To: design team
Subject: kick-off, mobile electronic brachytherapy controller

Radiotherapy clinics treat shallow tumours with a disposable miniature X-ray source. They need a cart that powers, cools and calibrates this source, then steps it through an applicator at the patient. It has a hand-placed arm and a motorised source pullback.

**Treatment**
- Source: 50 kV, 0.3 mA, water-cooled. With its lead and hoses it puts 0.5 kg on the head. Source and applicator each have a 10 mm hub with a 14 x 3 mm collar.
- Pullback: at least 90 mm at 8 mm/s against 15 N, each stop within 0.5 mm.
- The head reaches 800 mm past the front of the base. One person places and locks it, and it then stays put.
- Calibration uses a bought well chamber, 102 mm across and 156 mm tall. Bystanders must be shielded.

**Cart**
- One person wheels it between rooms: at most 115 kg.
- Base at most 700 x 530 mm over its bumpers; top of the display at most 1,500 mm.
- Wheels blocked, arm in any pose, it must take 200 N forward on the push handle without tipping. It should also take 220 N from any side at 1.1 m. Report it if the footprint doesn't allow that.
- 110 V mains, 200 W. Computer and logic ride through a 10 s power cut.
- The touch computer has a VESA 75 mount.
- IEC 60601-1 applies, including 25 mm finger gaps at moving parts. Surfaces are wiped with disinfectant, and spills must not reach the mains parts.

**Business**
We build 40 a year. This is a premium product: reliability and service count for more than unit cost. We are a small medical-equipment workshop. The volume won't repay hardened moulding tools, and every cart is fitted together by hand.

## Design

**Reach against tipping**

Two demands pull against each other. The head must reach 800 mm past a base at most 700 mm long, and the cart must not tip forward under 200 N on the handle. I settle the shoulder first. Over the middle of the base it would be the stablest. My links add up to about 870 mm (272 boom, 146 and 130 arm, 322 head), so from there the nose would reach only 530 mm past the base. I put the shoulder in an overhanging hood instead, 1,115 mm high and 345 mm ahead of the shells' middle, from which I measure from here on. The reach past the base is then about 850 mm.

The castors go to the corners, 604 mm apart lengthwise and 400 mm across. In the worst case they trail 40 mm inward, so the front contact line is 292 mm ahead of the middle. I set out with a mass budget of 90 kg. Adding up the pieces gives about 103.5 kg, or 1,015 N, centred 26 mm ahead of the middle. The handle is 1,010 mm high, so the cart tips at 1,015 x 0.266 / 1.01 = 267 N. Stretching the arm out moves the centre 8 mm forward, which leaves 1,015 x 0.258 / 1.01 = 259 N.

Front castors under the shells' feet, 60 mm further back, would leave only 201 N there, which is no real margin. So the base plate runs 60 mm out ahead of the shells, and each front bumper covers it with a toe 20 mm high.

That includes a 6.85 kg steel counterweight in each rear leg, 190 mm behind the middle. Without the pair I lose 134 N x 0.482 m = 65 N m, and with the arm stretched out the cart tips at about 195 N. The same steel spread through a thicker base plate would sit near the middle and cost about 27 N of push at the handle. Pushed from behind at 1.1 m, the cart would then tip at about 213 N instead of 238 N, which fails too. So the mass goes into the rear legs.

**A mast of two plates**

The base is a 12 mm S235 plate, thick enough to give the M12 castor stems a thread as long as their diameter. Half the cart's weight on one front castor bends its leg with at most 68 N m, or about 30 MPa. On it stand two 3 mm steel plates, 120 mm apart, which follow the profile from the deck up into the hood. A welded tube frame would need brackets for every module. Flat plates take shelves, bearing housings and pump bracket with laser-cut holes, and their feet are simply folded. A side push of 140 N at the shoulder makes 133 N m at the deck, or 1.1 kN up one plate and down the other. Folded 2 mm aluminium channels between the plates carry the shear and double as shelves for the high-voltage module, electrometer, buffer and fan.

Apart from the cord and the inlet, which stands on the deck, the mains parts hang in a steel tray under it. Rims 18 mm high round the deck's windows are there to keep spills out of it. The inlet and its coupler stand outside them, so both must be specified as sealed, which they aren't yet.

**Holding the head still**

The shoulder turns on a 30 mm shaft in two 6006 bearings. With everything stretched out level, boom (3 kg), arm (1 kg), and head with payload (2 kg) make about 23 N m. A 200 N gas spring on a 62 mm crank carries 10 N m of this with the boom level and 7 N m at the lower stop. At that stop 15 N m is left. Four disc springs press a lining with 3.5 kN: 3,500 x 0.3 x 0.029 m = 30 N m. It always drags, so the boom stays where the hand leaves it, with no lever to forget. If the gas spring fails, the lining has all 23 N m to hold. At 2.7 kN it would be at its limit, so I squeeze each disc spring 0.4 mm further, and 7 N m is left over. The hand pays for it: lifting the stretched-out arm by the boom's loop grip takes about (23 - 10 + 30) / 0.38 = 113 N, against 95 N at 2.7 kN.

Below the boom come a ball joint, an elbow and a second ball. Three separate clamps would need a third hand. I use one knob at the elbow. It draws two 40 degree cones together with 4 kN. They drive a rod up each tube against the balls with 4 / tan(40 + 11.4) = 3.2 kN at a friction of 0.1. I estimate 15 N m at each ball. With a generous 1.5 kg for the head alone, the upper one needs at most 11 N m with the arm level, the lower one 4. The elbow disc holds 4,000 x 0.3 x 0.0158 = 19 N m against 7. A thrust collar lands on a shoulder of the shaft, so a stronger hand can't overload the sockets.

**Stepping the source**

A toothed belt would be light, but it lets go when the power does. I choose a Tr6 x 2 screw on a 200-step motor, 0.01 mm a step. It holds by itself at a friction above about 0.13. For 20 N at 30% efficiency it needs 20 x 0.002 / (2π x 0.3) = 0.021 N m; the motor's holding torque is 0.06 N m. The front bearing fixes the screw. The rear one slides on a 40 N wave spring, which takes up tolerances and exceeds the drive's rated 20 N. The carriage rides on a 9 mm profile rail. An encoder checks the steps, two optical switches mark the ends, and rubber buffers stop an overrun.

Source and applicator snap into open acetal nests. The applicator's nest stands on the chassis and not on the cover, because every dwell position counts from it.

**Skin without mould tools**

The two side shells are about 1.1 m tall. Injection moulds for 80 shells a year won't pay back. Vacuum forming needs one simple former for each shell, and asks for draft (3.5 degrees here), generous radii and routed openings. They are 5 mm ABS. The smaller covers have bosses, seats and undercuts, which forming can't give, so they are sintered in PA12. Machined metal pieces are mostly 6061, 7075, stainless or 42CrMo4. The handle is sand cast in A356, since a pattern is cheap.

A drum on the boom closes the slot in the hood. The slot's ends stay more than 25 mm from the boom at either stop.

**Current, water and X-rays**

The branches draw 4.2 A for the generator, 1.2 A for the drives, 1.2 A for computer and logic, and 0.35 A for the rest: 6.95 x 24 = 167 W. A 200 W supply behind an isolation transformer covers it. A 500 J buffer feeds only computer and logic: 500 / (24 x 1.2) = 17 s. The generator's supply passes two relays in series, each with its own loop through stop button, door and high-voltage socket.

The high-voltage cable runs up the mast, through a flared guide and over the shoulder to the boom's tip, with a slack loop for the swing. A thin cable with a plug at each end follows the arm to the head. The peristaltic pump sits on the far side, so the hose loop is laid in from outside. The well chamber stands loose in a 3 mm steel shield and lifts out.

**Putting it together**

Castors and tray go on the base, then the near plate, the loaded shelves and the shoulder. The far plate closes the mast. Pod, console and display follow, and the leads inside the mast are plugged in and tested before the infills, counterweights and shells go on. Arm and head are built on the bench and screwed to the boom last. For service the handle, bumpers and bag hook come off first, then the shells sideways. Without a hatch even a fuse would mean taking off the handle, the near bumpers and the near shell. Service comes before cost here, so the near shell has a sealed hatch over the middle of the control board, where the fuses sit. Three screws hold its 89 mm lid to a frame glued inside the shell, and the way through is 62 mm wide.

**Check against the brief**

- Source: 50 kV, 0.3 mA met by a module for 50 kV, 1 mA. The water flow for its 15 W of heat is still to be worked out.
- Reach 800 mm: met, about 850.
- Head stays put with 0.5 kg: met on paper at every joint, at the shoulder even with the gas spring failed; friction and the 113 N lift to be tested.
- Pullback 90 mm, 8 mm/s, 15 N: met, rated 100 mm, 10 mm/s, 20 N.
- Stops within 0.5 mm: to be tested. Each collar has 0.1 mm of play in its nest.
- 115 kg: met by the sum, about 103.5 kg, though over my own budget; to be weighed.
- Base: met, about 677 x 475 mm over the bumpers. Castors that trail outward reach further.
- Display at most 1,500 mm: met, 1,360. A raised boom stands higher.
- 200 N on the handle: met on paper, 259 N with the arm stretched out; to be tested once the cart is weighed.
- 220 N at 1.1 m: missed. Sideways it tips at 1,015 x 0.157 / 1.1 = 145 N, and near 130 N with the arm swung to that side. It would take a track of about 600 mm, which the 530 mm base can't hold. Hood and display therefore carry the no-pushing sign, ISO 7010-P017, printed on their paint. Pushed from behind with the arm stretched out, the cart tips at 1,015 x 0.258 / 1.1 = 238 N, which is enough on paper and to be tested once it is weighed. From the front it takes 1,015 x (0.232 + 0.026) / 1.1 = 238 N as drawn; I still have to work out how far the arm, folded back, lowers that.
- 110 V, 200 W: load met at 167 W; mains draw with losses to be measured. Supply and transformer may lose 33 W together.
- 10 s power cut: met on stored energy, 17 s.
- VESA 75, both hubs, chamber: met, with the yoke's holes 75 mm apart, 10.2 mm seats with 14.4 x 3.1 mm collar slots, and a shield 104 mm wide inside and 164 mm tall.
- Shielding: at least 3 mm of steel sideways and downward, and 9 mm upward except at the source's 6 mm bore; leakage to be measured, there too.
- Finger gaps: met at the boom's slot, and at the pullback with 32 mm between the nests. Missed at the elbow, where the folding tubes lie only 33 - 18 = 15 mm apart sideways: it needs a guard. The rest of IEC 60601-1, and spills and wiping: to be tested.
- Cost: not costed.

One more weak spot: the balls have no turn stops, so a careless user can wind up the head cable. Each ball must get a turn stop before release.

**Still too easy to push over**

From the side, 145 N at 1.1 m tips the cart, or near 130 N with the arm swung out, where the brief asks for 220 N. The footprint doesn't allow more, so I report it here as the brief asks. The signs warn of it and don't cure it. It stays open: I still have to ask the buyer for a base wide enough for the 600 mm track.

design.py (build123d, millimetres) builds the pieces and their assembly, and ends with product, the parts list, where each made piece names the folder of its shop programs. Its other words: bodies: what moves as one, the first standing still; joins: how the copies of a body hold; joints: a tree, each at 0 in the pose drawn; stops: copies that meet at the end of a range; loops: pins that close a linkage; couples: gears, screws, belts and cables; cables: drawn only; order: each copy with the way it comes from, and how far; show: about six seconds of the product at work; bends: pressed aside as the other moves; yearly: how many are made in a year; spec: the ratings, loads, sizes and flows of such a product; drives: what moves each axis; tools: tool points with their payload; unit: two parts of one bought reducer or screw. Part 1 of 6:

FILE: design.py
import functools
import math

from build123d import *


UP, DOWN = (Align.CENTER, Align.CENTER, Align.MIN), (Align.CENTER, Align.CENTER, Align.MAX)
PITCH = {2.5: 0.45, 3: 0.5, 4: 0.7, 5: 0.8, 6: 1, 8: 1.25, 10: 1.5, 12: 1.75}
NEAR, FAR = -1, 1
SIDES = (NEAR, FAR)


def sin(degrees):
    return math.sin(math.radians(degrees))


def cos(degrees):
    return math.cos(math.radians(degrees))


def tan(degrees):
    return math.tan(math.radians(degrees))


def aim(at, way, across=None):
    """A place at a point, with its z along a direction."""
    return Location(Plane(origin=at, x_dir=across, z_dir=way))


# ---------------------------------------------------------------- sizes: base
CASTOR_H, WHEEL_D, CASTOR_TRAIL, CASTOR_W, CASTOR_WEB = 152, 125, 40, 78, 34
CASTOR_X, CASTOR_Y = (-332, 272), 200
CASTOR_SEAT_D, CASTOR_SEAT_H, BUMPER_SLOT = 24, 4, 26  # the collar under the M12 stem, and its way through the bumper's lip
CASTORS = [(CASTOR_X[0], -CASTOR_Y, -95), (CASTOR_X[1], -CASTOR_Y, 142), (CASTOR_X[0], CASTOR_Y, 140), (CASTOR_X[1], CASTOR_Y, 80)]  # x, y, swivel
BASE_T = 12
DECK_Z = CASTOR_H + BASE_T
BASE_ENDS, BASE_CORNERS, BASE_HALF = (-298, 309), ((-292, 226), (303, 221)), 234
TOE_END, TOE_CORNER = -358, (-352, 222)  # the plate runs on ahead of the shells' feet, and carries the front castors there
DECK_WINDOWS, DECK_WINDOW, RIM_H, RIM_T = [(-85, 0), (0, -140)], (120, 60, 15), 18, 2.5  # for air, under the generator's shelf, and for leads
INLET_AT, PROTECTIVE_AT = (-100, -150), (20, -160)  # in the deck, and in the tray's floor
BAY_FRONT, BAY_REAR, BAY_HALF, BAY_R, BAY_WALL = -237, 180, 130, 35, 5  # the bays between the legs
BUMPER_T, BUMPER_TOP = 4, 184
BUMPER_SIDE = {-1: (-182, -198), 1: (194, 212)}  # where it starts on the flank, below and above
BUMPER_BAY = {-1: -268, 1: 256}  # where it ends in the bay
BUMPER_SCREWS = {-1: ((-208, 149), (-208, 220)), 1: ((220, 149), (220, 219))}
WEIGHT_AT, WEIGHT_L, WEIGHT_W, WEIGHT_H, WEIGHT_MITRE = (190, 166), 185, 60, 80, 20  # a counterweight in each rear leg
WEIGHT_HOLES, WEIGHT_HOLE_D = (-50, 50), 11
WEIGHT_STUD_D, WEIGHT_STUD_L, WEIGHT_STUD_END, WEIGHT_STUD_THREAD = 10, 90, 10, 26  # DIN 938
WEIGHT_STUDS = [(WEIGHT_AT[0] + x, side * WEIGHT_AT[1]) for side in SIDES for x in WEIGHT_HOLES]
TRAY_X, TRAY_HALF, TRAY_Z, TRAY_T, TRAY_LIP = (-145, 150), 200, 42, 2, 22
TRAY_SCREWS = [(x, y) for x in (TRAY_X[0] - 13, TRAY_X[1] + 13) for y in (-110, 110)]
TRAY_CORNER = 2 * TRAY_T + 1  # each wall ends so far short of the corner
VENT_ROWS, VENT, VENT_PITCH, VENT_COUNT = [(-115, 100), (120, -50)], (30, 5), 14, 11  # in the tray's floor
BREAKER_AT, BREAKER_PITCH, INTERLOCK_AT, EARTH_AT = (-60, 78), 56, (28, 98), (4, 116)  # x, z on the tray's near wall
BONDING_STUDS, BONDING_SCREW = [(90, 215), (-266, 1150)], (48, 17)  # on the near spine, and on the boom's beam
TRANSFORMER_AT, SUPPLY_AT, FILTER_AT = (60, 100), (-15, -60), (95, -160)
SUPPLY_HOLES, FILTER_HOLES = [(x, y) for x in (-75, 75) for y in (-25, 25)], [(-25, 0), (25, 0)]

# ---------------------------------------------------------------- sizes: skin
SHELL_T, SHELL_DRAFT, EDGE_R, SEAM, GLUE_LINE = 5, 3.5, 42, 0.6, 0.2
OUTLINE = [(-305, 100), (-305, 200), (-294, 305), (-262, 410), (-208, 510), (-171, 620), (-162, 730), (-180, 835), (-232, 932), (-305, 988),
           (-380, 1016), (-435, 1044), (-459, 1098), (-438, 1156), (-375, 1212), (-290, 1247), (-200, 1254), (-115, 1226), (-45, 1151), (12, 1045),
           (48, 915), (58, 780), (58, 620), (66, 505), (110, 427), (188, 376), (262, 332), (306, 262), (316, 180), (316, 100)]  # x, z along the seam
FLANK = [(90, 238), (170, 233), (260, 211), (360, 177), (470, 143), (600, 122), (760, 116), (1000, 114), (1300, 108)]  # z, half width
CROWN_X, CROWN_R = -30, 4500
STORE = Plane((-82, -178, 356), (1, 0, 0), (0, -cos(18), sin(18)))  # the cord store
STORE_D, STORE_DEEP, HUB_D, DRUM_D, CORD_HOLE = 220, 30, 176, 96, (58, 34)
HUB_SCREWS = [(38 * cos(a), 38 * sin(a)) for a in (30, 150, 270)]
POCKET = Plane((-384, -98, 1116), (-0.2, 0, 1), (0, -1, 0))  # the finger pocket
POCKET_L, POCKET_W, POCKET_DEEP, RECESS_R = 100, 44, 14, 9
CUP_AT, CUP_Y, CUP_D, CUP_FLOOR, CUP_LEAN, CUP_RIM_T = (24, 217), 223.5, 32, 204, 14.5, 1.5
EDGE_LAND = 0.8  # the least that a sintered edge keeps
LEG_SCREW = {-1: (-262, 295), 1: (256, 283)}
INFILL_SCREWS = {-1: [(BAY_FRONT + 15, y) for y in (-110, 110)], 1: [(BAY_REAR - 17, y) for y in (-84, 84)]}
INFILL_HALF = BAY_HALF + BAY_WALL - SEAM
LAMP_X, LAMP_TOP, LAMP_D, LENS_D, LAMP_NOTCH, LAMP_LEAD_WAY = -238, 1267, 70, 38, 14, 10
TOP_SCREWS = {side: aim((-243, side * 72, 1249.8), (-0.08, side * 0.18, 0.98)) for side in SIDES}  # square to the skin
TOP_HOLE, TOP_SINK = 4, 7.8
BRIDGE_Z, BRIDGE_SCREWS = 1222, [(LAMP_X - 15, 1212), (LAMP_X + 15, 1212)]
POD_LEAN = 36
POD = Plane((-221, 0, 662), (cos(POD_LEAN), 0, sin(POD_LEAN)), (-sin(POD_LEAN), 0, cos(POD_LEAN)))  # top of the chamber's lid
POD_D, POD_SCREW, POD_NOTCH, POD_HALF = 128, (-135, 695), [(-270, 492), (-125, 492), (-125, 765), (-270, 765)], 78
CHAMBER_D, CHAMBER_H, CHAMBER_BORE, CHAMBER_TOP, FLANGE_T, LID_SCREW = 102, 156, 35, -14, 9, (-30, -14)
CLIP_SEATS = [aim((-164, -58, z), (-1, 0, 0), (0, 0, 1)) for z in (697, 745)]
GUIDE_D, GUIDE_BORE, GUIDE_UP, GUIDE_DOWN, STEM_D, STEM_SEAT, END_SEAT, GLUE_PLAY = 12, 6, 96, 128, 8, 12, 8, 0.05
INSERT_FOOT_T, TIP_DOWN = 4, 92  # the source's tip lies so far under the lid's top
CONSOLE_NOTCH = [(75, 970), (3, 950), (-56, 1128), (-8, 1162)]
CONSOLE_SCREW = (-52, 1085)
STOP_AT = aim((21, -64, 1002), (cos(17), -0.06, sin(17)), (-sin(17), 0, cos(17)))
USB_AT = aim((0.5, -109, 1005), (0.42, -0.9, 0.13), (-0.3, 0, 0.97))
CONSOLE_CLIP, CLIP_BOSS, CLIP_SINK = aim((-18, -100, 1074), (0.65, -0.69, 0.33), (-0.39, 0, 0.77)), 8, 1.5  # the screw in the console's flank
SEAM_LINE, HUMP_SEAM_X, POD_SEAM_X = (1, 0.8), 18, -195  # width and depth of the lines in console, pod and boom
PORT_FLAP, PORT_FLAP_AT = (24, 22), USB_AT * Pos(-25, 0)  # the outline of the blank port under the USB socket
SCANNER_HOLE = aim((55, -28, 820), (1, -0.06, 0.04))
SEAM_STRIPS, STRIP_OUT, STRIP_IN = ("Nose", "Front", "Crown", "Rear"), (2, 0.8), (8, 2)  # half width and thickness of its outer and inner flange
ROUTER_D = 20  # inside corners of the shells' openings are the router's
HATCH = aim((-56, -120.3, 625), (0, -1, 0.07), (1, 0, 0))  # in the near shell, over the control board's fuses; square to the skin
HATCH_D, HATCH_WAY, HATCH_RIM, HATCH_LID, HATCH_SEAL, HATCH_DEEP = 90, 62, 8, 7, 1, 18
HATCH_SCREWS = [(37 * cos(a), 37 * sin(a)) for a in (90, 210, 330)]

# ---------------------------------------------------------------- sizes: spine and what it carries
SPINE_IN, SPINE_T, SPINE_FOOT, SPINE_ENDS = 60, 3, 36, (-205, 150)
SPINE_OUT = SPINE_IN + SPINE_T
SPINE = [(-205, 420), (-150, 555), (-145, 770), (-168, 860), (-225, 952), (-300, 1006), (-385, 1038), (-408, 1075), (-408, 1150), (-368, 1188), (-312, 1188), (-278, BRIDGE_Z),
         (-150, BRIDGE_Z), (-58, 1138), (-8, 1040), (-42, 1028), (-25, 955), (22, 935), (42, 800), (42, 500), (90, 412), (150, 372)]
SPINE_BOLTS, SPINE_BOLT_Y = (-180, -80, 55, 125), 84
SPINE_WINDOWS = [(80, 330, 60, 110), (-20, 470, 56, 70), (-185, 1120, 60, 100)]  # in the far plate: x, z, length, height
GROMMET_HOLE, GROMMET_BORE = 25, 19
GROMMETS = {"fan": (80, 345), "generator": (-12, 478), "shelves": (-60, 836), "display": (2, 900), "pump": (-222, 1002), "hood": (-190, 1108)}  # in the near plate; the far one has the pump's too
HARNESS_D, HARNESS_REACH = 11, 13.5
SPINE_CLIPS = {"foot": (4, 400, 0), "rear": (4, 815, 0), "front": (-92, 805, 10), "neck": (-142, 935, 25), "hood": (-166, 1058, 10)}  # on the near plate: x, z of the screw, lean
SHELF_T, SHELF_L, SHELF_LEG, SHELF_NUT = 2, 140, 28, 18
TAB_OUT, TAB_W, TAB_DROP, TAB_NUT, TAB_HOLE = 8, 40, 26, 16, 5.4  # on each shelf's front edge
SHELF_HOLES = [(x, y) for x in (-50, 50) for y in (-25, 25)]
SHELVES = [Location((-85, 0, 220)), Location((-62, 0, 762)), Location((-85, 0, 882))]
POST_THREAD, STRUT_THREAD, BAR_THREAD, ARM_THREAD = 15, 11, 20, 15  # depths
CRADLE_L, FAN_PLATE_L, FAN_PITCH = 90, 110, 71.5
SHIELD_D, SHIELD_WALL, SHIELD_H, SHIELD_FLOOR_D, SHIELD_FLOOR_T = 110, 3, 164, 113, 5
CRADLE_HOLES, TRIAX_X, TRIAX_HOLE = [(-12, -30), (-12, 30)], 20, 16
CAP_DEEP, CAP_RUN, CAP_WELD = 24, 34, 3  # the tunnel under the shield's floor, and the room for its weld
SHIELD_PLAY = (SHIELD_D - CHAMBER_D) / 2 - SHIELD_WALL  # the chamber leans on the shield's lower side
CRADLE = Location(POD) * Location((SHIELD_PLAY, 0, CHAMBER_TOP - CHAMBER_H - SHIELD_FLOOR_T))
FAN_PLATE = aim((140, 0, 265), (1, 0, 0), (0, 0, -1))
WEB_L, WEBS = 200, [aim((41, 0, z), (1, 0, 0), (0, 0, -1)) for z in (420, 625)]
CHANNELS = [(place, SHELF_L) for place in SHELVES] + [(CRADLE, CRADLE_L), (FAN_PLATE, FAN_PLATE_L)] + [(place, WEB_L) for place in WEBS]
BOARD_AT, BOARD_SIZE, BOARD_HOLES, BOARD_STAND = (-56, 625), (140, 190), (128, 178), 8
BOARD_PROPS = [(BOARD_HOLES[0] / 2, 12), (-BOARD_HOLES[0] / 2, 38)]  # two more pillars, behind the plugs on its long edges
BOARD = aim((BOARD_AT[0], -SPINE_OUT - BOARD_STAND, BOARD_AT[1]), (0, -1, 0), (1, 0, 0))
BOARD_PLUGS = {"supply": (-48, -85), "high voltage": (7.5, -85), "control": (29, -85), "fan": (48, -85), "interlock": (62, 30), "head": (-44, 85), "lamp": (-62, 70), "pump": (-24, 85),
               "flow": (-62, 55), "electrometer": (-5, 85), "stop": (46, 85), "display": (12, 85), "buffer": (27, 85), "socket": (62, 52)}
PUMP_AT, PUMP_D, PUMP_FACE, SENSOR_DX, PUMP_FEET = (-120, 941), 64, 100, 62, [(dx, dz) for dx in (-25, 65) for dz in (-52, 52)]

# ---------------------------------------------------------------- sizes: handle and scanner
HANDLE_RISE = 40
HANDLE = Plane((10, 0, 725), (cos(HANDLE_RISE), 0, sin(HANDLE_RISE)), (-sin(HANDLE_RISE), 0, cos(HANDLE_RISE)))  # its parting plane
HANDLE_L, HANDLE_IN, HANDLE_OUT, HANDLE_R, HANDLE_BAR, HANDLE_DRAFT = 440, 116, 138, 112, 28, 1.5
HANDLE_SEAT, HANDLE_SEAT_L, HANDLE_SINK = 120, 80, 20
HANDLE_TOP = [(-6, 4), (31, 40), (102, 63), (HANDLE_L + 2, 22)]  # along, above the parting
HANDLE_UNDER = [(HANDLE_L + 2, -14), (375, -24), (210, -7), (70, -12), (-6, -18)]
HANDLE_BOLTS, BAR_D, BAR_NUT_END = [(26, 740), (26, 778)], 25, 74  # x, z of each bar
SCANNER = Plane((110, -122, 955), (0.8, 0, -0.6), (0.6, 0, 0.8))
SCANNER_X, SCANNER_HALF, SCANNER_H, SCANNER_GRIP = (-84, 8), 30, 38, ((-14, 0, 34), (72, 0, 86))
HOLDER_HALF, HOLDER_FOOT, HOLDER_SCREWS = 34, 13, (256, 278)  # along the handle

# ---------------------------------------------------------------- sizes: display
POST_X, POST_D, POST_BORE, POST_ARM_Z, POST_ARM_T, POST_PLAY = 68, 25, 18, (1045, 1110), 20, 0.1
POST_ARM_SCREWS, POST_ARM_DOWELS, SPINE_DOWEL_HOLE, ARM_DOWEL_HOLE, ARM_DOWEL_DEEP = (-116, -84), (-134, -66), 5.02, 4.98, 11
HUMP_HALF, HUMP_TOP = 33, 1134
YOKE_Z, YOKE_T, YOKE_TAIL, SWIVEL, SWIVEL_END, SWIVEL_R, SWIVEL_DEEP = 1135, 6, 32, -54, 60, 21, 4.5
SCREEN_OUT, SCREEN_Z, SCREEN_TILT = 100, 1249, 18
SWIVELLED = Location((POST_X, 0, 0), (0, 0, SWIVEL))
SCREEN_ON_POST = Plane((SCREEN_OUT, 0, SCREEN_Z), (0, 1, 0), (cos(SCREEN_TILT), 0, sin(SCREEN_TILT)))
DISPLAY = SWIVELLED * Location(SCREEN_ON_POST)
SCREEN, DISPLAY_HALF, DISPLAY_TOP, DISPLAY_LOW, DISPLAY_CHIN = (211, 158), 138, 114, -108, -129
BEZEL_DEEP, DISPLAY_DEEP, COVER_T, VESA = 24, 58, 3, 75  # VESA 75 mount
DISPLAY_SCREWS = [(x, y) for x in (-105, 105) for y in (-97, 97)]
BADGE_SEAT, BADGE_Y = (32, 12), -100  # the oval under the screen
STATUS_HALF, STATUS_H, STATUS_DEEP = 78.1, 12.1, 18.1  # the bar of status lights
STATUS_END_PLAY, STATUS_GLUE = 0.4, 0.1  # at each end of its window, and under and behind it
GLASS, GASKET_T = (224, 170), 1.5
DISPLAY_LEAD, DISPLAY_LEAD_D, YOKE_LEAD_D, PANEL_STAND = (0, -52), 18, 22, 8

# ---------------------------------------------------------------- sizes: shoulder and boom
PIVOT, BOOM_RISE, BOOM_SWING = (-345, 0, 1115), 20, 40
BOOM = Plane(PIVOT, (-cos(BOOM_RISE), 0, sin(BOOM_RISE)), (sin(BOOM_RISE), 0, cos(BOOM_RISE)))
CHEEK_IN, CHEEK_SIZE, CHEEK_BOLTS = 40, (116, 92), [(x, z) for x in (-34, 34) for z in (-36, 34)]
BEARING_ID, BEARING_OD, BEARING_W = 30, 55, 13  # 6006
BEARING_SEAT = BEARING_OD - 0.025  # N7
CRANK_R, CRANK_HALF, HUB_R, BEAM_T, STOP_R, BUFFER_D = 62, 11, 32, 20, 50, 18
STOP_ANGLE = BOOM_SWING + math.degrees(math.asin((CRANK_HALF + BUFFER_D / 2) / STOP_R))
STOP_PINS = [(s * STOP_R * sin(STOP_ANGLE), -STOP_R * cos(STOP_ANGLE)) for s in (-1, 1)]
CRANK_AT, CHEEK_HOLE = (PIVOT[0], PIVOT[2] - CRANK_R), 48
KEY_W, KEY_H, KEY_L, KEY_IN_SHAFT, KEY_IN_HUB, KEY_ANGLE = 8, 7, 20, 4, 3.3, 140  # DIN 6885 A
LINING_D, LINING_T, PLATE_T, SHAFT_END, SHAFT_FLATS, SHAFT_COLLAR, PLATE_PLAY = 68, 2.5, 6, 78, 22, 10, 0.4
SPRINGS, SPRING_H, SHIM_T = 4, 3.05, 1  # disc springs in series, as fitted
LINING_TOP, SPRING_SEAT = SPINE_IN + LINING_T, CHEEK_IN - SHIM_T - SPRINGS * SPRING_H
STRUT_Y, STRUT_FOOT = 16, (-128, 1012)
GUIDE_RISE, GUIDE_SECTION, GUIDE_EYE, GUIDE_EYE_Y, GUIDE_FLARE, GUIDE_SCREW, GUIDE_THREAD = 25, (28, 14), 18, 18, 3, 8, 11
CABLE_GUIDE = aim((-230, 0, 1074), (-cos(GUIDE_RISE), 0, sin(GUIDE_RISE)), (sin(GUIDE_RISE), 0, cos(GUIDE_RISE)))
P_CLIP_SCREW, P_CLIP_REACH, P_CLIP_D, P_CLIP_T = (30, 18), 12, 8, 1.2
BOOM_HALF, BOOM_EDGE, SHUTTER_R, SHUTTER_ENDS = 32, 11, 89, (-108, 131)
SLOT_ENDS, SLOT_HALF = (-44, 107), BOOM_HALF + 2  # degrees above level; at each stop the boom is still more than 25 mm from the slot's end, as IEC 60601-1 asks for a finger
LINER_T, LINER_W, LINER_R, LINER_GAP, WIPER_T, WIPER_SPAN, WIPER_ROOT = 4, 11, 80, 1.5, 5, (90, 120), 112
BOOM_SIDE = [(40, -14, 0), (105, -8, 80), (150, 3, 120), (196, 3, 22), (216, -28, 16), (286, -28, 34), (317, 14, 40), (319, 56, 16), (40, 60, 0)]  # along, up, radius
BEAM_TOP, BEAM_UNDER, COVER_SCREWS, GRIP_SCREWS, GRIP_Z = 48, 10, [(137, 18), (244, -11)], (266, 286), 38
CREASE = ((92, 30), (248, 40))  # the line along each flank
CLEAT_AT, CLEAT, CLEAT_GAP, CLEAT_T = (162, 26), (28, 10), 4, 2.5  # on the near flank, for the cooling hoses
SOCKET_X, SOCKET_Z, HEAD_LEAD = 316, 16, (232, -16)
SOCKET_KEY, SOCKET_KEY_PLAY = 18, 0.2  # across the high-voltage socket's flats
LEAD_HOLE, LEAD_NUT_T, LEAD_PLUG_L = 8.3, 2.5, 26  # M8 connectors
GRIP_D, GRIP_START, GRIP_FLAT, GRIP_FEED, GRIP_KINK, GRIP_KINK_R, GRIP_RUN, GRIP_PAD, SPACER_D = 10, 256, 46, 60, 24, 20, 29, 2, 14
HOOK_Y, HOOK_Z, HOOK_D, HOOK_FEED, HOOK_TIP, HOOK_THREAD, HOOK_BENDS = 50, 1122, 5, 78, 16, 12, ((30, 12), (42, 36))  # bends: degrees, radius

# ---------------------------------------------------------------- sizes: friction arm
BALL_AT, BALL_D, NECK_D, STUD_SEAT, STUD_HEX, STUD_THREAD, STUD_RELIEF = (272, 0, -51), 22, 9, 27, 14, 13, 2.5
ARM_LEAN, ELBOW_BEND, ELBOW_END, UPPER_L, LOWER_L = 4, 13, 150, 146, 130
ELBOW_D, ELBOW_W, ELBOW_FLAT, ELBOW_DISC = 36, 30, 16, 3
CONE_D, CONE_R, CONE_ANGLE, CONE_TIP, CONE_ROOM, SPIGOT_D, SPIGOT_L = 20, 8, 40, -3, 20, 28, 2.4  # CONE_R: under the rod's axis
CONE_FLANK = [(CONE_R + CONE_TIP * tan(CONE_ANGLE), CONE_TIP), (CONE_D / 2, (CONE_D / 2 - CONE_R) / tan(CONE_ANGLE))]  # radius, along the elbow
ELBOW_PIN_D, ELBOW_PIN_R, ELBOW_PIN_SEAT = 6, 10, 12
ELBOW_SHAFT_D, ELBOW_BORE, ELBOW_SHAFT_END = 10, 10.2, 45
TUBE_D, TUBE_THREAD, ROD_D, ROD_TIP, JAM_T = 18, 16, 8, 6, 5
SOCKET_D, SOCKET_BACK, SOCKET_FRONT, SOCKET_MOUTH, SOCKET_SLOT, SOCKET_THREAD = 31, 32, 7, 19.6, 10.5, 24
SOCKET_DEEP, SOCKET_FLATS, SOCKET_FLATS_L, SOCKET_LOCK = 15, 28, 10, 3.5  # its thread, spanner flats and lock screw
COLLAR_D, COLLAR_T, COLLAR_L, COLLAR_FLATS, COLLAR_NECK_D, COLLAR_NECK_L = 27, 5, 14, 24, 21.8, 5.5
TUBE_RUNS, GROOVE_DEEP = (13, 23), 4  # the threads at the hub and at the socket; the stop pin's groove
CONE_BACK, ELBOW_SPRINGS, ELBOW_SPRING_T, ELBOW_SPRING_H, THRUST_T = 15, 6, 1.25, 1.56, 4  # two nests of three disc springs in series, as locked
ELBOW_NESTED = ELBOW_SPRINGS // 2
THRUST_COLLAR_X, THRUST_COLLAR_T, THRUST_COLLAR_DEEP = CONE_BACK + 2 * (ELBOW_SPRING_H + (ELBOW_NESTED - 1) * ELBOW_SPRING_T), 4, 2.5
KNOB_D, KNOB_X = 72, THRUST_COLLAR_X + THRUST_COLLAR_T + THRUST_T
UPPER = Location(BOOM) * Location(BALL_AT) * Rot(0, BOOM_RISE + ARM_LEAN, 180) * Location((0, 0, -UPPER_L))
BENT = UPPER * Location((-ELBOW_W - ELBOW_DISC, 0, 0), (ELBOW_BEND, 0, 0))
LOWER = BENT * Rot(0, 180, 0)

# ---------------------------------------------------------------- sizes: head
HEAD_YAW = 12
HEAD = BENT * Location((0, 0, -LOWER_L), (0, 0, -90 - HEAD_YAW))
HEAD_PLAN = [(38, 0), (46, 31), (72, 54), (115, 57), (165, 50), (212, 42), (262, 43), (322, 45)]  # along, half width
HEAD_TOP, HEAD_BELLY, HEAD_CHIN, HEAD_STEP, HEAD_SPLIT, HEAD_EDGE = 34, -36, -7, 24, 10, 6
HEAD_SEAM = 0.5  # both covers seat on the chassis, and not on each other
DIMPLE_D, DIMPLE_DEEP = 5, 1.2
DIMPLES = [aim((HEAD_PLAN[-1][0] - 0.5, y, 15), (1, 0, 0)) for y in (-22, -12)] + [aim((232, 41.5, 19), (0, 1, 0))]  # in the nose and in one flank
DIMPLES += [aim((257, y, HEAD_TOP), (0, 0, 1)) for y in (0, 24)]  # and on top, ahead of the source nest
CHASSIS_Z, CHASSIS_T = 2, 4
SCREW_Y, SCREW_Z, RAIL_Y, RAIL_X, RAIL_L = 12, 16.5, -17, 190, 135
MOTOR_X, MOTOR_PLATE_T, MOTOR_PITCH, BLOCK_X, BLOCK_T, BLOCK_SCREWS = 88, 6, 23, (127, 257), 8, 8.5
CARRIAGE_X, CARRIAGE_L, CARRIAGE_TOP, STROKE = 240, 20, 25, 100
FIN_T, FIN_TOP, SLOT_W, SEAL_W, SEAL_T, SEAL_END, SEAL_SQUEEZE = 2, 43.5, 8, 9, 3, 5, 0.1
SLOT_OVERRUN = 3.5  # at each end of the stroke, so that the buffers stop the carriage and the cover doesn't
NEST_Z, NEST_TOP, NEST_SCREWS, NEST_SCREW_Z, NEST_THREAD = 44, 53, (-5, 5), 39.5, 8
NEST_HALF, NEST_EDGE, FIN_POCKET, NEST_CUTTER, FIN_PLAY = 41, 2, 5, 3, 0.05
NOTCH_W, PLUNGER_NOTCH, SCREW_NOTCH = 6, 21, 35  # flats for the drills in the source nest's crown
NEST_OVALS, GUARD_H, GUARD_ROOT, MOAT = ((26, 17), (21, 15)), 14, 2.8, (4.2, 2.2)
SEAT_D, SEAT_COLLAR_D, SEAT_COLLAR_T = 10.2, 14.4, 3.1  # for a 10 mm hub with a 14 x 3 collar
PLUNGER_X, PLUNGER_UP, PLUNGER_L, PLUNGER_BALL, PLUNGER_STROKE, HUB_SENSOR_D, HUB_SENSOR_H = 6, 2.2, 12, 3, 0.9, 4, 3.5
PLUNGER_WAY, BARREL_AT, BARREL_L, BARREL_WAY = 5.5, -PLUNGER_X, 40, 5  # the applicator's sensor
LIGHT_PIPE_D, LIGHT_PIPE_RIB, LIGHT_PIPE_L, LIGHT_PIPE_GAP = 3, 3.1, 9, 0.2  # before the source's sensor
RAIL_SCREWS = [RAIL_X + 20 * k for k in (-3, -1, 1, 3)]
LUG_SCREWS, LIMIT_Y, LIMIT_PEG, FIXED_NEST_X = (65, 79), 30, 5.5, 302
LUG_SINK, BLOCK_THREAD, BLOCK_SEAT, PILOT_D, PLATE_SCREWS, SHAFT_FLAT = 9.2, 8, 12.99, 22.06, 18, 0.5
BLOCK_POCKET, FLOAT_SEAT, FLOAT_SINK, WAVE_H = 5, 13.02, 0.5, 1.5  # the rear bearing slides in its block, on a wave spring
PLATE_DOWELS, BLOCK_DOWELS, DOWEL_TIGHT, DOWEL_SLIP, DOWEL_OUT, DOWEL_DEEP = 7, 4, 1.98, 2.02, 3, 4.5
DOWEL_SLOT, DOWEL_SLOT_DEEP = (2.8, 2.04), 3.5  # for the second dowel of a pair
RAIL_DOWELS = [(RAIL_X + x, RAIL_Y + 5.5) for x in (-55, 55)]
FOOT_X, FOOT_SIZE = FIXED_NEST_X - 3.5, (13, 24)
FOOT_SCREWS, FOOT_DOWELS = [(FOOT_X + 2, y) for y in (-7.5, 7.5)], [(FOOT_X - 3.5, y) for y in (-8.5, 8.5)]
HEAD_SCREWS = [(84, -41), (84, 41), (294, -27), (294, 27)]
HEAD_BOARD_X, HEAD_BOARD_SIZE, HEAD_BOARD_HOLES, HEAD_BOARD_STAND = 154, (76, 62), (66, 52), 6
HEAD_PLUGS = {"cart": (-32, 0), "motor": (-17, 25), "encoder": (2, 25), "rear limit": (-13, -25), "front limit": (3, -25), "source hub": (19, 25), "applicator hub": (19, -25)}
LEAD_WAYS, LEAD_WAY_D = [(106, -26), (212, 25)], 12  # the limit switches' leads go down beside the carriage's body, under its wing
HEAD_SOCKET = aim((41.8, -22, -12), (-0.94, -0.34, 0))


# ---------------------------------------------------------------- features that many pieces share
def turned(*profile):
    """A solid of revolution about z, from (radius, z) corners."""
    with BuildPart() as piece:
        with BuildSketch(Plane.XZ):
            Polygon(*profile, align=None)
        revolve(axis=Axis.Z)
    return piece.part


def ring(outside, inside, tall, edge=0):
    with BuildPart() as piece:
        Cylinder(outside / 2, tall, align=UP)
        Hole(inside / 2)
        if edge:
            chamfer(piece.edges().filter_by(GeomType.CIRCLE), edge)
    return piece.part


def hexagon(flats, bore, tall):
    with BuildPart() as piece:
        with BuildSketch():
            RegularPolygon(flats / 2, 6, major_radius=False)
            if bore:
                Circle(bore / 2, mode=Mode.SUBTRACT)
        extrude(amount=tall)
    return piece.part


@functools.cache
def drilled(d, deep):
    """A blind hole down from z = 0, with the drill's point."""
    return turned((0, 0), (d / 2, 0), (d / 2, -deep), (0, -deep - d / 2 / tan(59)))


@functools.cache
def tapped(d, deep):
    """A blind coarse thread down from z = 0, drilled three pitches deeper."""
    core, floor = round(d - PITCH[d] + 0.001, 1) / 2, deep + 3 * PITCH[d]
    return turned((0, 0), (d / 2, 0), (d / 2, -deep), (core, -deep), (core, -floor), (0, -floor - core / tan(59)))


def rounded(corners):
    """A sketch through (x, y, radius) corners."""
    with BuildSketch() as sketch:
        Polygon(*[c[:2] for c in corners], align=None)
        for x, y, radius in corners:
            if radius:
                fillet(sketch.vertices().sort_by_distance((x, y, 0))[0], radius)
    return sketch.sketch if sketch.face().normal_at().Z > 0 else Sketch([-sketch.face()])


def block(x, y, z):
    """A box between two values on each axis."""
    x, y, z = sorted(x), sorted(y), sorted(z)
    return Solid.make_box(x[1] - x[0], y[1] - y[0], z[1] - z[0], Plane((x[0], y[0], z[0])))


def across(sketch, y0, y1):
    """A side view (x, z) drawn out from y0 to y1."""
    with BuildPart() as piece:
        extrude(Plane.XZ.offset(-y0) * sketch, amount=y1 - y0, dir=(0, 1, 0))
    return piece.part


def grown(sketch, by):
    with BuildSketch() as larger:
        add(sketch)
        if by:
            offset(amount=by, kind=Kind.ARC if by > 0 else Kind.INTERSECTION)
    return larger.sketch


def arc_slot(radius, middle, half, wide):
    """A slot round the origin, half degrees to each side of its middle."""
    with BuildSketch() as slot:
        with BuildLine(mode=Mode.PRIVATE) as path:
            CenterArc((0, 0), radius, middle - half, 2 * half)
        SlotArc(path.edge(), wide)
    return slot.sketch


def folded(corners, thick, radius):
    """The section of a bent sheet whose middle runs through the corners."""
    with BuildSketch() as sketch:
        with BuildLine():
            FilletPolyline(*corners, radius=radius + thick / 2)
        trace(line_width=thick)
    return sketch.sketch


def shifted(points, by, count=90):
    """Points on a curve that runs at a distance beside the spline through the given ones."""
    line = Edge.make_spline([Vector(*p) for p in points])
    return [line.position_at(k / count) + line.tangent_at(k / count).cross(Vector(0, 0, 1)) * by for k in range(count + 1)]


def other_side(piece):
    return piece.mirror(Plane.XZ)


# ---------------------------------------------------------------- the skin, and the covers that are cut from it
@functools.cache
def half_body(inset):
    """The near half of the cart as one solid, smaller all round by inset."""
    crown = Axis((CROWN_X, CROWN_R, 0), (0, 0, 1))
    with BuildPart() as flank:
        with BuildSketch(Plane.YZ.offset(CROWN_X)):
            with BuildLine():
                side = Spline(*shifted([(-half, z) for z, half in FLANK], inset, 30))
                Polyline(side @ 1, (600, (side @ 1).Y), (600, (side @ 0).Y), side @ 0)
            make_face()
        revolve(axis=crown, revolution_arc=16)
    with BuildPart() as half:
        for deep in (-10, 260):
            with BuildSketch(Plane.XZ.offset(deep)):
                with BuildLine():
                    rim = Spline(*shifted(OUTLINE, inset + deep * tan(SHELL_DRAFT)))
                    Polyline(rim @ 1, ((rim @ 1).X, 60), ((rim @ 0).X, 60), rim @ 0)
                make_face()
        loft()
        add(flank.part.rotate(crown, -8), mode=Mode.INTERSECT)
        split(bisect_by=Plane.XY.offset(DECK_Z - 20 - inset))
        fillet(half.edges().filter_by(lambda edge: edge.center().Y < -50).sort_by(SortBy.LENGTH)[-1], EDGE_R - inset)
    return half.part


def dish(plane, long, wide, deep, flank, corner, inset):
    """What a recess takes out of the skin."""
    floor = wide - 2 * deep * tan(flank) + 2 * inset * tan(45 - flank / 2)
    with BuildPart() as hollow:
        with BuildSketch(plane.offset(-deep - inset)):
            SlotOverall(floor + long - wide, floor) if long > wide else Circle(floor / 2)
        extrude(amount=deep + 30, taper=-flank)
        fillet(hollow.faces().sort_by(Axis(plane.origin, plane.z_dir))[0].edges(), corner + inset)
    return hollow.part


@functools.cache
def side_body(side, inset):
    """The half body with its finger pocket and, on the near side, the cord store. Both lie at -y."""
    recesses = [dish(STORE, STORE_D, STORE_D, STORE_DEEP, 32, 8, inset)] if side == NEAR else []
    with BuildPart() as half:
        add(half_body(inset))
        for recess in recesses + [dish(POCKET, POCKET_L, POCKET_W, POCKET_DEEP, 30, 6, inset)]:
            before = half.part
            add(recess, mode=Mode.SUBTRACT)
            fillet(new_edges(before, recess, combined=half.part), RECESS_R - inset)
    return half.part


def skin(outer, inner, gap):
    """The wall between two half bodies, open at the deck and at gap from the middle."""
    hem = DECK_Z + SEAM / 2
    halves = [half.split(Plane.XY.offset(hem)).split(Plane.XZ.offset(gap)) for half in (outer, inner)]
    is_cut = lambda face: face.geom_type == GeomType.PLANE and min(abs(face.center().Z - hem), abs(face.center().Y + gap)) < 0.01
    cuts = [half.faces().filter_by(is_cut).sort_by(SortBy.AREA) for half in halves]
    rims = [rim for out, within in zip(*cuts) for rim in (out - within).faces()]
    return Solid(Shell(rims + [face for half in halves for face in half.faces() if not is_cut(face)]))


@functools.cache
def plain_skin():
    return skin(half_body(0), half_body(SHELL_T), 0)


def both_sides(half):
    return half + other_side(half)


def body_in(room, inset=0):
    """As much of the whole body as lies in a room that is the same on both sides."""
    return both_sides(Part() + half_body(inset).intersect(room.split(Plane.XZ)))


def openings():
    """What the router takes out of each shell: name, outline in side view, depth from the middle."""
    low, high = SLOT_ENDS
    slot = [(-reach * cos(angle), reach * sin(angle)) for reach, angle in ((60, low), (150, low), (190, (low + high) / 2), (175, high), (60, high))]
    box = lambda x0, x1, z0, z1: [(x0, z0), (x1, z0), (x1, z1), (x0, z1)]
    return [("front bay", box(-340, BAY_FRONT + BAY_WALL, 130, 490), BAY_HALF + BAY_WALL),
            ("rear bay", box(BAY_REAR - BAY_WALL, 350, 130, 420), BAY_HALF + BAY_WALL),
            ("chamber pod", POD_NOTCH, POD_HALF),
            ("console", CONSOLE_NOTCH, 125),
            ("boom slot", at_pivot(slot), SLOT_HALF),
            ("lamp", box(LAMP_X - LAMP_NOTCH, LAMP_X + LAMP_NOTCH, 1225, 1280), LAMP_NOTCH)]


def opening(name, play=0):
    outline, deep = next((outline, deep) for called, outline, deep in openings() if called == name)
    return across(grown(rounded([(*p, ROUTER_D / 2) for p in outline]), -play), play - deep, deep - play)


def shell_windows(side):
    """Round holes that the router cuts across the cart: x, z, diameter."""
    pump = [(*PUMP_AT, PUMP_D + 4), (PUMP_AT[0] + SENSOR_DX, PUMP_AT[1], 34)] if side == FAR else []
    return [(x, z, ROUTER_D) for x, z in HANDLE_BOLTS] + pump


def shell_holes(side):
    """Holes that are drilled or routed in a jig: place with z outward, diameter, depth."""
    holes = [(aim((CUP_AT[0], side * (CUP_Y + 8), CUP_AT[1]), (0, side, 0)), CUP_D + 1, 24)]
    if side == FAR:
        return holes + [(aim((-460, HOOK_Y, HOOK_Z), (-1, 0, 0)), HOOK_D + 2, 22)]
    floor = Location(STORE.offset(1 - STORE_DEEP))
    return holes + [(floor * Pos(*p), 4, 10) for p in HUB_SCREWS] + [(floor * Pos(*CORD_HOLE), 13, 10), (SCANNER_HOLE * Pos(0, 0, 3), 16.5, 14), (HATCH * Pos(0, 0, 8), HATCH_D, 24)]


def side_shell(side):
    wall = skin(side_body(side, 0), side_body(side, SHELL_T), SEAM / 2)
    with BuildPart() as shell:
        add(wall if side == NEAR else other_side(wall))
        for name, _, _ in openings():
            add(opening(name), mode=Mode.SUBTRACT)
        for place, d, deep in [(aim((x, side * 130, z), (0, side, 0)), d + 0.05, 60) for x, z, d in shell_windows(side)] + shell_holes(side):
            with Locations(place):
                Cylinder(d / 2, deep, rotation=(0, 0, 40), align=DOWN, mode=Mode.SUBTRACT)
        with Locations(TOP_SCREWS[side]):
            add(turned((0, 1), (TOP_SINK / 2 + 1, 1), (TOP_HOLE / 2, (TOP_HOLE - TOP_SINK) / 2), (TOP_HOLE / 2, -9), (0, -9)), mode=Mode.SUBTRACT)
    return shell.part


def make_near_shell():
    return side_shell(NEAR)


def make_far_shell():
    return side_shell(FAR)


def under_crown(inset, half):
    """The cart's side view, drawn straight across."""
    with BuildSketch() as view:
        with BuildLine():
            rim = Spline(*shifted(OUTLINE, inset))
            Line(rim @ 1, rim @ 0)
        make_face()
    return across(view.sketch, -half, half)


def seam_strips():
    """Lengths of an H section, glued to the far shell's edge: the near shell's edge slides into it, which seals the seam and keeps both edges in line."""
    slope, web = tan(SHELL_DRAFT), SEAM / 2
    half = [(-STRIP_OUT[1], STRIP_OUT[0] / 2), (STRIP_OUT[0] * slope, STRIP_OUT[0]), (web * slope, web), (SHELL_T + web * slope, web), (SHELL_T + STRIP_IN[0] * slope, STRIP_IN[0]), (SHELL_T + STRIP_IN[1], STRIP_IN[0])]
    with BuildSketch() as gaps:
        add([grown(rounded([(*p, ROUTER_D / 2) for p in outline]), 1.5) for _, outline, _ in openings()])
    runs, strips = (Spline(*shifted(OUTLINE, 0)) - gaps.sketch).edges().sort_by(SortBy.LENGTH)[-len(SEAM_STRIPS):].sort_by(Axis.X), []
    for run in runs:
        path = Plane.XZ * run
        heading = path % 0
        with BuildPart() as strip:
            with BuildSketch(Plane(path @ 0, (heading.Z, 0, -heading.X), heading)):
                Polygon(*half, *[(deep, -y) for deep, y in half[::-1]], align=None)
            sweep(path=path)
        strips.append(strip.part)
    return strips


def bay(end, grown=0):
    """The plan of the bay between two legs; end is -1 at the front and 1 at the rear."""
    back, half = (BAY_FRONT if end < 0 else BAY_REAR) - end * grown, BAY_HALF + grown
    return rounded([(back, -half, BAY_R + grown), (end * 400, -half, 0), (end * 400, half, 0), (back, half, BAY_R + grown)])


def infill(end):
    name, back, half = "front bay" if end < 0 else "rear bay", BAY_FRONT if end < 0 else BAY_REAR, INFILL_HALF
    room = opening(name, SEAM).split(Plane.XY.offset(DECK_Z))
    with BuildPart() as cover:
        add(body_in(room))
        extrude(bay(end), amount=600, mode=Mode.SUBTRACT)
        for x, y in INFILL_SCREWS[end]:  # feet
            add(block((x - end * 9, back - end * 2), (y - 12, y + 12), (DECK_Z, DECK_Z + 5)))
            with Locations((x, y, DECK_Z)):
                Cylinder(2.75, 5, align=UP, mode=Mode.SUBTRACT)
        for side in SIDES:
            with Locations(aim((LEG_SCREW[end][0], side * half, LEG_SCREW[end][1]), (0, side, 0))):
                Cylinder(2, 10, align=DOWN, mode=Mode.SUBTRACT)
        if end < 0:  # a land along the top, where the skin would run out to a feather edge
            land = Plane.YZ.offset(BAY_FRONT + BAY_WALL - SEAM - EDGE_LAND)
            with BuildSketch(land):
                Rectangle(4 * half, 600, align=(Align.CENTER, Align.MIN))
                add([land.to_local_coords(face) for face in cover.part.intersect(Face.make_rect(2000, 2000, land)).faces()], mode=Mode.SUBTRACT)
            extrude(amount=BAY_WALL, mode=Mode.SUBTRACT)
        else:  # the fan's outlet
            with BuildSketch(Plane.YZ.offset(back + 1)):
                with Locations((0, FAN_PLATE.position.Z)), GridLocations(0, 11, 1, 8):
                    SlotOverall(110, 5)
            extrude(amount=-10, mode=Mode.SUBTRACT)
    return cover.part


def make_front_infill():
    return infill(-1)


def make_rear_infill():
    return infill(1)


def leg_block(end):
    """Glued into the near shell's leg, it takes the infill's screw."""
    (x, z), face = LEG_SCREW[end], -INFILL_HALF
    with BuildPart() as glued:
        add(block((x - end * 12, x + end * 60), (face, face - 18), (z - 22, z + 22)))
        add(half_body(SHELL_T + GLUE_LINE), mode=Mode.INTERSECT)
        with Locations(aim((x, face, z), (0, 1, 0))):
            Cylinder(1.35, 14, align=DOWN, mode=Mode.SUBTRACT)
    return glued.part


def make_near_front_block():
    return leg_block(-1)


def make_near_rear_block():
    return leg_block(1)


def make_far_front_block():
    return other_side(leg_block(-1))


def make_far_rear_block():
    return other_side(leg_block(1))


def make_hatch_frame():
    """Glued behind the hatch in the near shell, it carries the lid on a flat ledge."""
    with BuildPart() as frame:
        with Locations(HATCH):
            Cylinder(HATCH_D / 2 + HATCH_RIM, HATCH_DEEP, align=DOWN)
        add(half_body(SHELL_T + GLUE_LINE), mode=Mode.INTERSECT)
        with Locations(HATCH * Pos(0, 0, -HATCH_LID - HATCH_SEAL)):
            Cylinder(HATCH_D / 2, 20, align=UP, mode=Mode.SUBTRACT)
        with Locations(HATCH):
            Cylinder(HATCH_WAY / 2, 60, mode=Mode.SUBTRACT)
        with Locations(*[HATCH * Pos(*p) for p in HATCH_SCREWS]):
            Cylinder(1.35, HATCH_DEEP + 1, align=DOWN, mode=Mode.SUBTRACT)
    return frame.part


def make_fuse_hatch():
    with BuildPart() as lid:
        Cylinder(HATCH_D / 2 - 0.5, HATCH_LID, align=DOWN)
        chamfer(lid.edges().group_by(Axis.Z)[-1], 0.5)
        with Locations(*HATCH_SCREWS):
            add(turned((0, 1), (TOP_SINK / 2 + 1, 1), (TOP_HOLE / 2, (TOP_HOLE - TOP_SINK) / 2), (TOP_HOLE / 2, -9), (0, -9)), mode=Mode.SUBTRACT)
    return lid.part


def make_hatch_gasket():
    """It lies outside the screws."""
    return ring(HATCH_D - 1.4, HATCH_D - 7, HATCH_SEAL)


def patch(name):
    """The piece of skin that fills one of the openings."""
    return both_sides(Part() + plain_skin().intersect(opening(name, SEAM)))


def make_chamber_pod():
    cone = Location(POD) * turned((0, -5), (POD_D / 2, -5), (POD_D / 2 - 6, -215), (0, -215))
    with BuildPart() as pod:
        add(patch("chamber pod"))
        add((cone - body_in(block((-300, 0), (-70, 70), (440, 740)), 2)).solids().sort_by(SortBy.VOLUME)[-1])
        inner = Location(POD) * turned((0, -5), (POD_D / 2 - SEAM_LINE[1], -5), (POD_D / 2 - 6 - SEAM_LINE[1], -215), (0, -215))
        add((cone - inner) & block((POD_SEAM_X, POD_SEAM_X + SEAM_LINE[0]), (-70, 70), (575, 700)), mode=Mode.SUBTRACT)  # the seam down each cheek
        for side in SIDES:  # lugs between the spine plates
            add(block((-156, POD_SCREW[0] + 7), (side * (SPINE_IN - 16), side * SPINE_IN), (POD_SCREW[1] - 7, POD_SCREW[1] + 7)))
            with Locations(aim((POD_SCREW[0], side * SPINE_IN, POD_SCREW[1]), (0, side, 0))):
                Cylinder(1.35, 13, align=DOWN, mode=Mode.SUBTRACT)
        with Locations(*CLIP_SEATS):
            Cylinder(12, 7, align=DOWN)
            Cylinder(13, 5, align=UP, mode=Mode.SUBTRACT)
        with Locations(POD):
            Cylinder(SHIELD_D / 2 + SHIELD_PLAY + 0.5, CHAMBER_H - CHAMBER_TOP + 10, align=DOWN, mode=Mode.SUBTRACT)
    return pod.part

def make_chamber_lid():
    with BuildPart() as lid:
        Cylinder(POD_D / 2, 4.7, align=DOWN)
        fillet(lid.edges().sort_by(Axis.Z)[-1], 3.5)
        with Locations((0, 0, -1)):
            Cylinder(CHAMBER_D / 2 - 2, -CHAMBER_TOP - FLANGE_T - 1, align=DOWN)
        Hole(GUIDE_D / 2 + 0.3)
        with Locations(LID_SCREW):
            Hole(2.25)
    return lid.part


def hump(inset):
    """The fairing round the display post."""
    with BuildPart() as fairing:
        with BuildSketch(Plane.XY.offset(960)):
            with Locations((POST_X / 2 - 60, 0)):
                SlotCenterToCenter(POST_X + 120, 2 * (HUMP_HALF - inset))
        extrude(amount=HUMP_TOP - inset - 960)
        fillet(fairing.edges().group_by(Axis.Z)[-1], 4 - inset)
        split(bisect_by=Plane((36, 0, 970), z_dir=(-1, 0, 1.3)).offset(inset))
    return fairing.part


def make_console():
    with BuildPart() as console:
        add(patch("console"))
        add(hump(0) - body_in(block((-160, 120), (-40, 40), (940, 1160)), 2))
        add(hump(COVER_T + 0.5) & block((-45, 120), (-40, 40), (975, 1140)), mode=Mode.SUBTRACT)
        add(block((HUMP_SEAM_X, HUMP_SEAM_X + SEAM_LINE[0]), (-40, 40), (1045, 1160)) - hump(SEAM_LINE[1]), mode=Mode.SUBTRACT)  # the seam over the fairing
        with BuildSketch(Plane(PORT_FLAP_AT), mode=Mode.PRIVATE) as flap:
            RectangleRounded(*PORT_FLAP, 3)
            offset(amount=-SEAM_LINE[0], mode=Mode.SUBTRACT)
        add(extrude(flap.sketch, amount=12, both=True, mode=Mode.PRIVATE) - half_body(SEAM_LINE[1]), mode=Mode.SUBTRACT)
        with Locations(CONSOLE_CLIP * Pos(0, 0, -CLIP_SINK)):
            Cylinder(5.5, CLIP_BOSS - CLIP_SINK, align=DOWN)
            Cylinder(4.25, 5, align=UP, mode=Mode.SUBTRACT)
            Cylinder(2.25, 2 * CLIP_BOSS, mode=Mode.SUBTRACT)
        for side in SIDES:  # lugs between the spine plates
            x, z = CONSOLE_SCREW
            add(block((x - 7, x + 43), (side * (SPINE_IN - 16), side * SPINE_IN), (z - 7, z + 7)) & (half_body(2) if side == NEAR else other_side(half_body(2))))
            with Locations(aim((x, side * SPINE_IN, z), (0, side, 0))):
                Cylinder(1.35, 13, align=DOWN, mode=Mode.SUBTRACT)
        with Locations((POST_X, 0, HUMP_TOP)):
            Cylinder(SWIVEL_R + 5, 8, mode=Mode.SUBTRACT)
        for z, hole in zip(POST_ARM_Z, (5.5, 6)):  # its own screw, and the way to the swivel's brake
            with Locations(aim((POST_X + POST_D, 0, z + POST_ARM_T / 2), (1, 0, 0))):
                Cylinder(6.5, 7, align=UP)
                Cylinder(hole / 2, 12, align=UP, mode=Mode.SUBTRACT)
                with Locations((0, 0, 6)):
                    Cylinder(5.25, 6, align=UP, mode=Mode.SUBTRACT)
        for place, pad, hole in ((STOP_AT, 32, 22.3), (USB_AT, 24, 16.3)):  # seats of the stop button and the USB socket
            with Locations(place):
                Cylinder(pad / 2, SHELL_T, align=DOWN)
                Cylinder(pad / 2 - 0.5, 10, align=UP, mode=Mode.SUBTRACT)
                Cylinder(hole / 2, 30, mode=Mode.SUBTRACT)
                with Locations((0, 0, -SHELL_T)):
                    Cylinder(pad / 2 - 0.5, 12, align=DOWN, mode=Mode.SUBTRACT)
    return console.part


def make_lamp_bridge():
    """It spans the spine plates and takes the screws of the shells' top and of the lamp."""
    span = (LAMP_X - 24, LAMP_X + 24)
    with BuildPart() as bridge:
        add(body_in(block(span, (-81, 81), (BRIDGE_Z, 1280)), SHELL_T + GLUE_LINE))
        add(under_crown(SHELL_T + STRIP_IN[1] + GLUE_LINE, 81), mode=Mode.INTERSECT)
        add(block(span, (-SPINE_IN, SPINE_IN), (BRIDGE_Z - 17, BRIDGE_Z)))
        add(block((span[0] + 3, span[1] - 3), (17 - SPINE_IN, SPINE_IN - 17), (1200, 1232)), mode=Mode.SUBTRACT)
        add(block((LAMP_X - 13, LAMP_X + 13), (-13, 13), (1240, LAMP_TOP - 11)))
        with Locations((LAMP_X, 0, LAMP_TOP)):
            Cylinder(LAMP_LEAD_WAY / 2, 60, align=DOWN, mode=Mode.SUBTRACT)
            with Locations((0, -9), (0, 9)):
                Cylinder(1.1, 22, align=DOWN, mode=Mode.SUBTRACT)
        for side in SIDES:
            with Locations(TOP_SCREWS[side]):
                Cylinder(1.35, 19, align=DOWN, mode=Mode.SUBTRACT)
            with Locations(*[aim((x, side * SPINE_IN, z), (0, side, 0)) for x, z in BRIDGE_SCREWS]):
                Cylinder(1.35, 13, align=DOWN, mode=Mode.SUBTRACT)
    return bridge.part


def slot_end(angle):
    """x runs out from the shoulder's axis along one end of the hood's slot, and y across the cart."""
    return aim(PIVOT, (-sin(angle), 0, -cos(angle)), (-cos(angle), 0, sin(angle)))


def make_near_slot_liner():
    """Glued under the edge of the boom's slot, it closes the gap down to the shutter along the side and at the lower end; at the upper end it carries the wiper."""
    low, high = map(slot_end, SLOT_ENDS)
    wide, out = (-SLOT_HALF - LINER_W, -SEAM / 2), 2 * LINER_R
    with BuildPart() as liner:
        with BuildSketch(Plane(low)):
            with Locations((LINER_R, wide[0])):
                Rectangle(LINER_R, LINER_W, align=(Align.MIN, Align.MIN))
        revolve(axis=Axis(PIVOT, (0, 1, 0)), revolution_arc=SLOT_ENDS[1] - SLOT_ENDS[0])
        add(low * block((SHUTTER_R + LINER_GAP, out), wide, (0, LINER_T)))
        add(high * block((WIPER_ROOT, out), wide, (-WIPER_T, -WIPER_T - LINER_T)))
        add(high * block((LINER_R, out), (wide[0], -SLOT_HALF), (0, -WIPER_T)))
        add(half_body(SHELL_T + GLUE_LINE), mode=Mode.INTERSECT)
        add(under_crown(SHELL_T + STRIP_IN[1] + GLUE_LINE, 60), mode=Mode.INTERSECT)
    return liner.part


def make_far_slot_liner():
    return other_side(make_near_slot_liner())


def make_slot_wiper():
    """Two of these sponge flaps close the slot's upper end; they yield to a finger."""
    with BuildPart() as wiper:
        Box(WIPER_SPAN[1] - WIPER_SPAN[0], SLOT_HALF - SEAM, WIPER_T, align=UP)
    return wiper.part


def make_lamp_bezel():
    with BuildPart() as bezel:
        with Locations((LAMP_X, 0, LAMP_TOP)):
            Cone(LAMP_D / 2 + 3, LAMP_D / 2 - 4, 22, align=DOWN)
            fillet(bezel.edges().sort_by(Axis.Z)[-1], 5)
            Cylinder(LENS_D / 2 + 0.1, 5, align=DOWN, mode=Mode.SUBTRACT)
            Cylinder(LAMP_LEAD_WAY / 2, 40, align=DOWN, mode=Mode.SUBTRACT)
            with Locations((0, -9, -5), (0, 9, -5)):
                CounterBoreHole(1.6, 3.2, 3)
        add(under_crown(-STRIP_OUT[1] - GLUE_LINE, 45), mode=Mode.SUBTRACT)  # the shells slide out under it
        add(block((LAMP_X - 13.3, LAMP_X + 13.3), (-13.3, 13.3), (1240, LAMP_TOP - 11)), mode=Mode.SUBTRACT)
    return bezel.part


def make_cord_hub():
    with BuildPart() as hub:
        with BuildSketch():
            Circle(HUB_D / 2)
            with PolarLocations(HUB_D / 2 + 24, 3, start_angle=90):
                Circle(52, mode=Mode.SUBTRACT)
            fillet(vertices(), 6)
        extrude(amount=-6)
        fillet(hub.edges().group_by(Axis.Z)[-1], 3)
        with Locations((0, 0, -5)):
            Cylinder(DRUM_D / 2, STORE_DEEP - 5, align=DOWN)
            Cylinder(DRUM_D / 2 - 4, STORE_DEEP, align=DOWN, mode=Mode.SUBTRACT)
            with Locations(*HUB_SCREWS):
                Cylinder(7, STORE_DEEP - 5, align=DOWN)
        with Locations(*[(*p, -STORE_DEEP) for p in HUB_SCREWS]):
            Cylinder(1.35, 14, align=UP, mode=Mode.SUBTRACT)
    return hub.part


def make_screw_cup():
    """Its floor stands on the shell post, z points out of the cart, and its slanted rim holds the shell."""
    rim = Plane((0, 0, CUP_Y - CUP_FLOOR + 0.4), (1, 0, 0), (0, sin(CUP_LEAN), cos(CUP_LEAN)))
    with BuildPart() as cup:
        Cylinder(CUP_D / 2, 40, align=UP)
        split(bisect_by=rim, keep=Keep.BOTTOM)
        with Locations(rim):
            add(turned((0, 0), (CUP_D / 2 + 4, 0), (CUP_D / 2 + 4, EDGE_LAND), (CUP_D / 2 + 2, CUP_RIM_T), (0, CUP_RIM_T)))
        add(turned((0, 3), (9.5, 3), (CUP_D / 2 - 1.5, 16), (CUP_D / 2 - 1.5, 40), (0, 40)), mode=Mode.SUBTRACT)
        Hole(3.3)
    return cup.part


# ---------------------------------------------------------------- base
def base_plan(toe=True):
    """Without its toes it is the plan of the shells' feet."""
    front, corner = (TOE_END, TOE_CORNER) if toe else (BASE_ENDS[0], BASE_CORNERS[0])
    with BuildSketch() as plan:
        with BuildLine():
            Polyline(corner, (front, BAY_HALF - 10), (front, 0), (BASE_ENDS[1], 0), (BASE_ENDS[1], BAY_HALF - 10), BASE_CORNERS[1])
            ThreePointArc(BASE_CORNERS[1], (CROWN_X, BASE_HALF), corner)
        make_face()
        fillet(plan.vertices().filter_by(lambda corner: corner.Y > 200), EDGE_R)
        mirror(about=Plane.XZ)
        add([bay(-1), bay(1)], mode=Mode.SUBTRACT)
    return plan.sketch


def make_base_plate():
    with BuildPart() as plate:
        extrude(base_plan(), amount=BASE_T, dir=(0, 0, 1))
        with BuildSketch():
            with Locations(*DECK_WINDOWS):
                RectangleRounded(*DECK_WINDOW)
        extrude(amount=BASE_T, mode=Mode.SUBTRACT)
        with Locations(INLET_AT):
            Hole(8)
        with Locations(*[(x, y) for x, y, _ in CASTORS]):
            Hole(6)
        with Locations(*WEIGHT_STUDS):
            Hole(WEIGHT_STUD_D / 2)
        with Locations(*[(x, side * SPINE_BOLT_Y) for x in SPINE_BOLTS for side in SIDES]):
            Hole(4)
        with Locations(*TRAY_SCREWS, *INFILL_SCREWS[-1], *INFILL_SCREWS[1], *[(x, side * y) for end in (-1, 1) for x, y in BUMPER_SCREWS[end] for side in SIDES]):
            Hole(2.5)
    return plate.part


def make_counterweight():
    """It balances hood, boom and arm against a push on the handle. Its mitred end follows the leg's corner, and it is turned over for the near leg."""
    end, half, lean = WEIGHT_L / 2, WEIGHT_W / 2, WEIGHT_W / 2 * tan(WEIGHT_MITRE)
    with BuildPart() as weight:
        with BuildSketch():
            Polygon((-end, -half), (end + lean, -half), (end - lean, half), (-end, half), align=None)
        extrude(amount=WEIGHT_H / 2, both=True)
        with Locations(*[(x, 0) for x in WEIGHT_HOLES]):
            Hole(WEIGHT_HOLE_D / 2)
    return weight.part


def make_deck_rim():
    """It lines an opening in the base plate, and keeps what is spilt on the deck out of the mains tray."""
    with BuildPart() as rim:
        for by, low, high, mode in ((-GLUE_LINE, -BASE_T, RIM_H, Mode.ADD), (5, 0, RIM_T, Mode.ADD), (-GLUE_LINE - RIM_T, -BASE_T, RIM_H, Mode.SUBTRACT)):
            with BuildSketch(Plane.XY.offset(low)):
                RectangleRounded(DECK_WINDOW[0] + 2 * by, DECK_WINDOW[1] + 2 * by, DECK_WINDOW[2] + by)
            extrude(amount=high - low, mode=mode)
    return rim.part
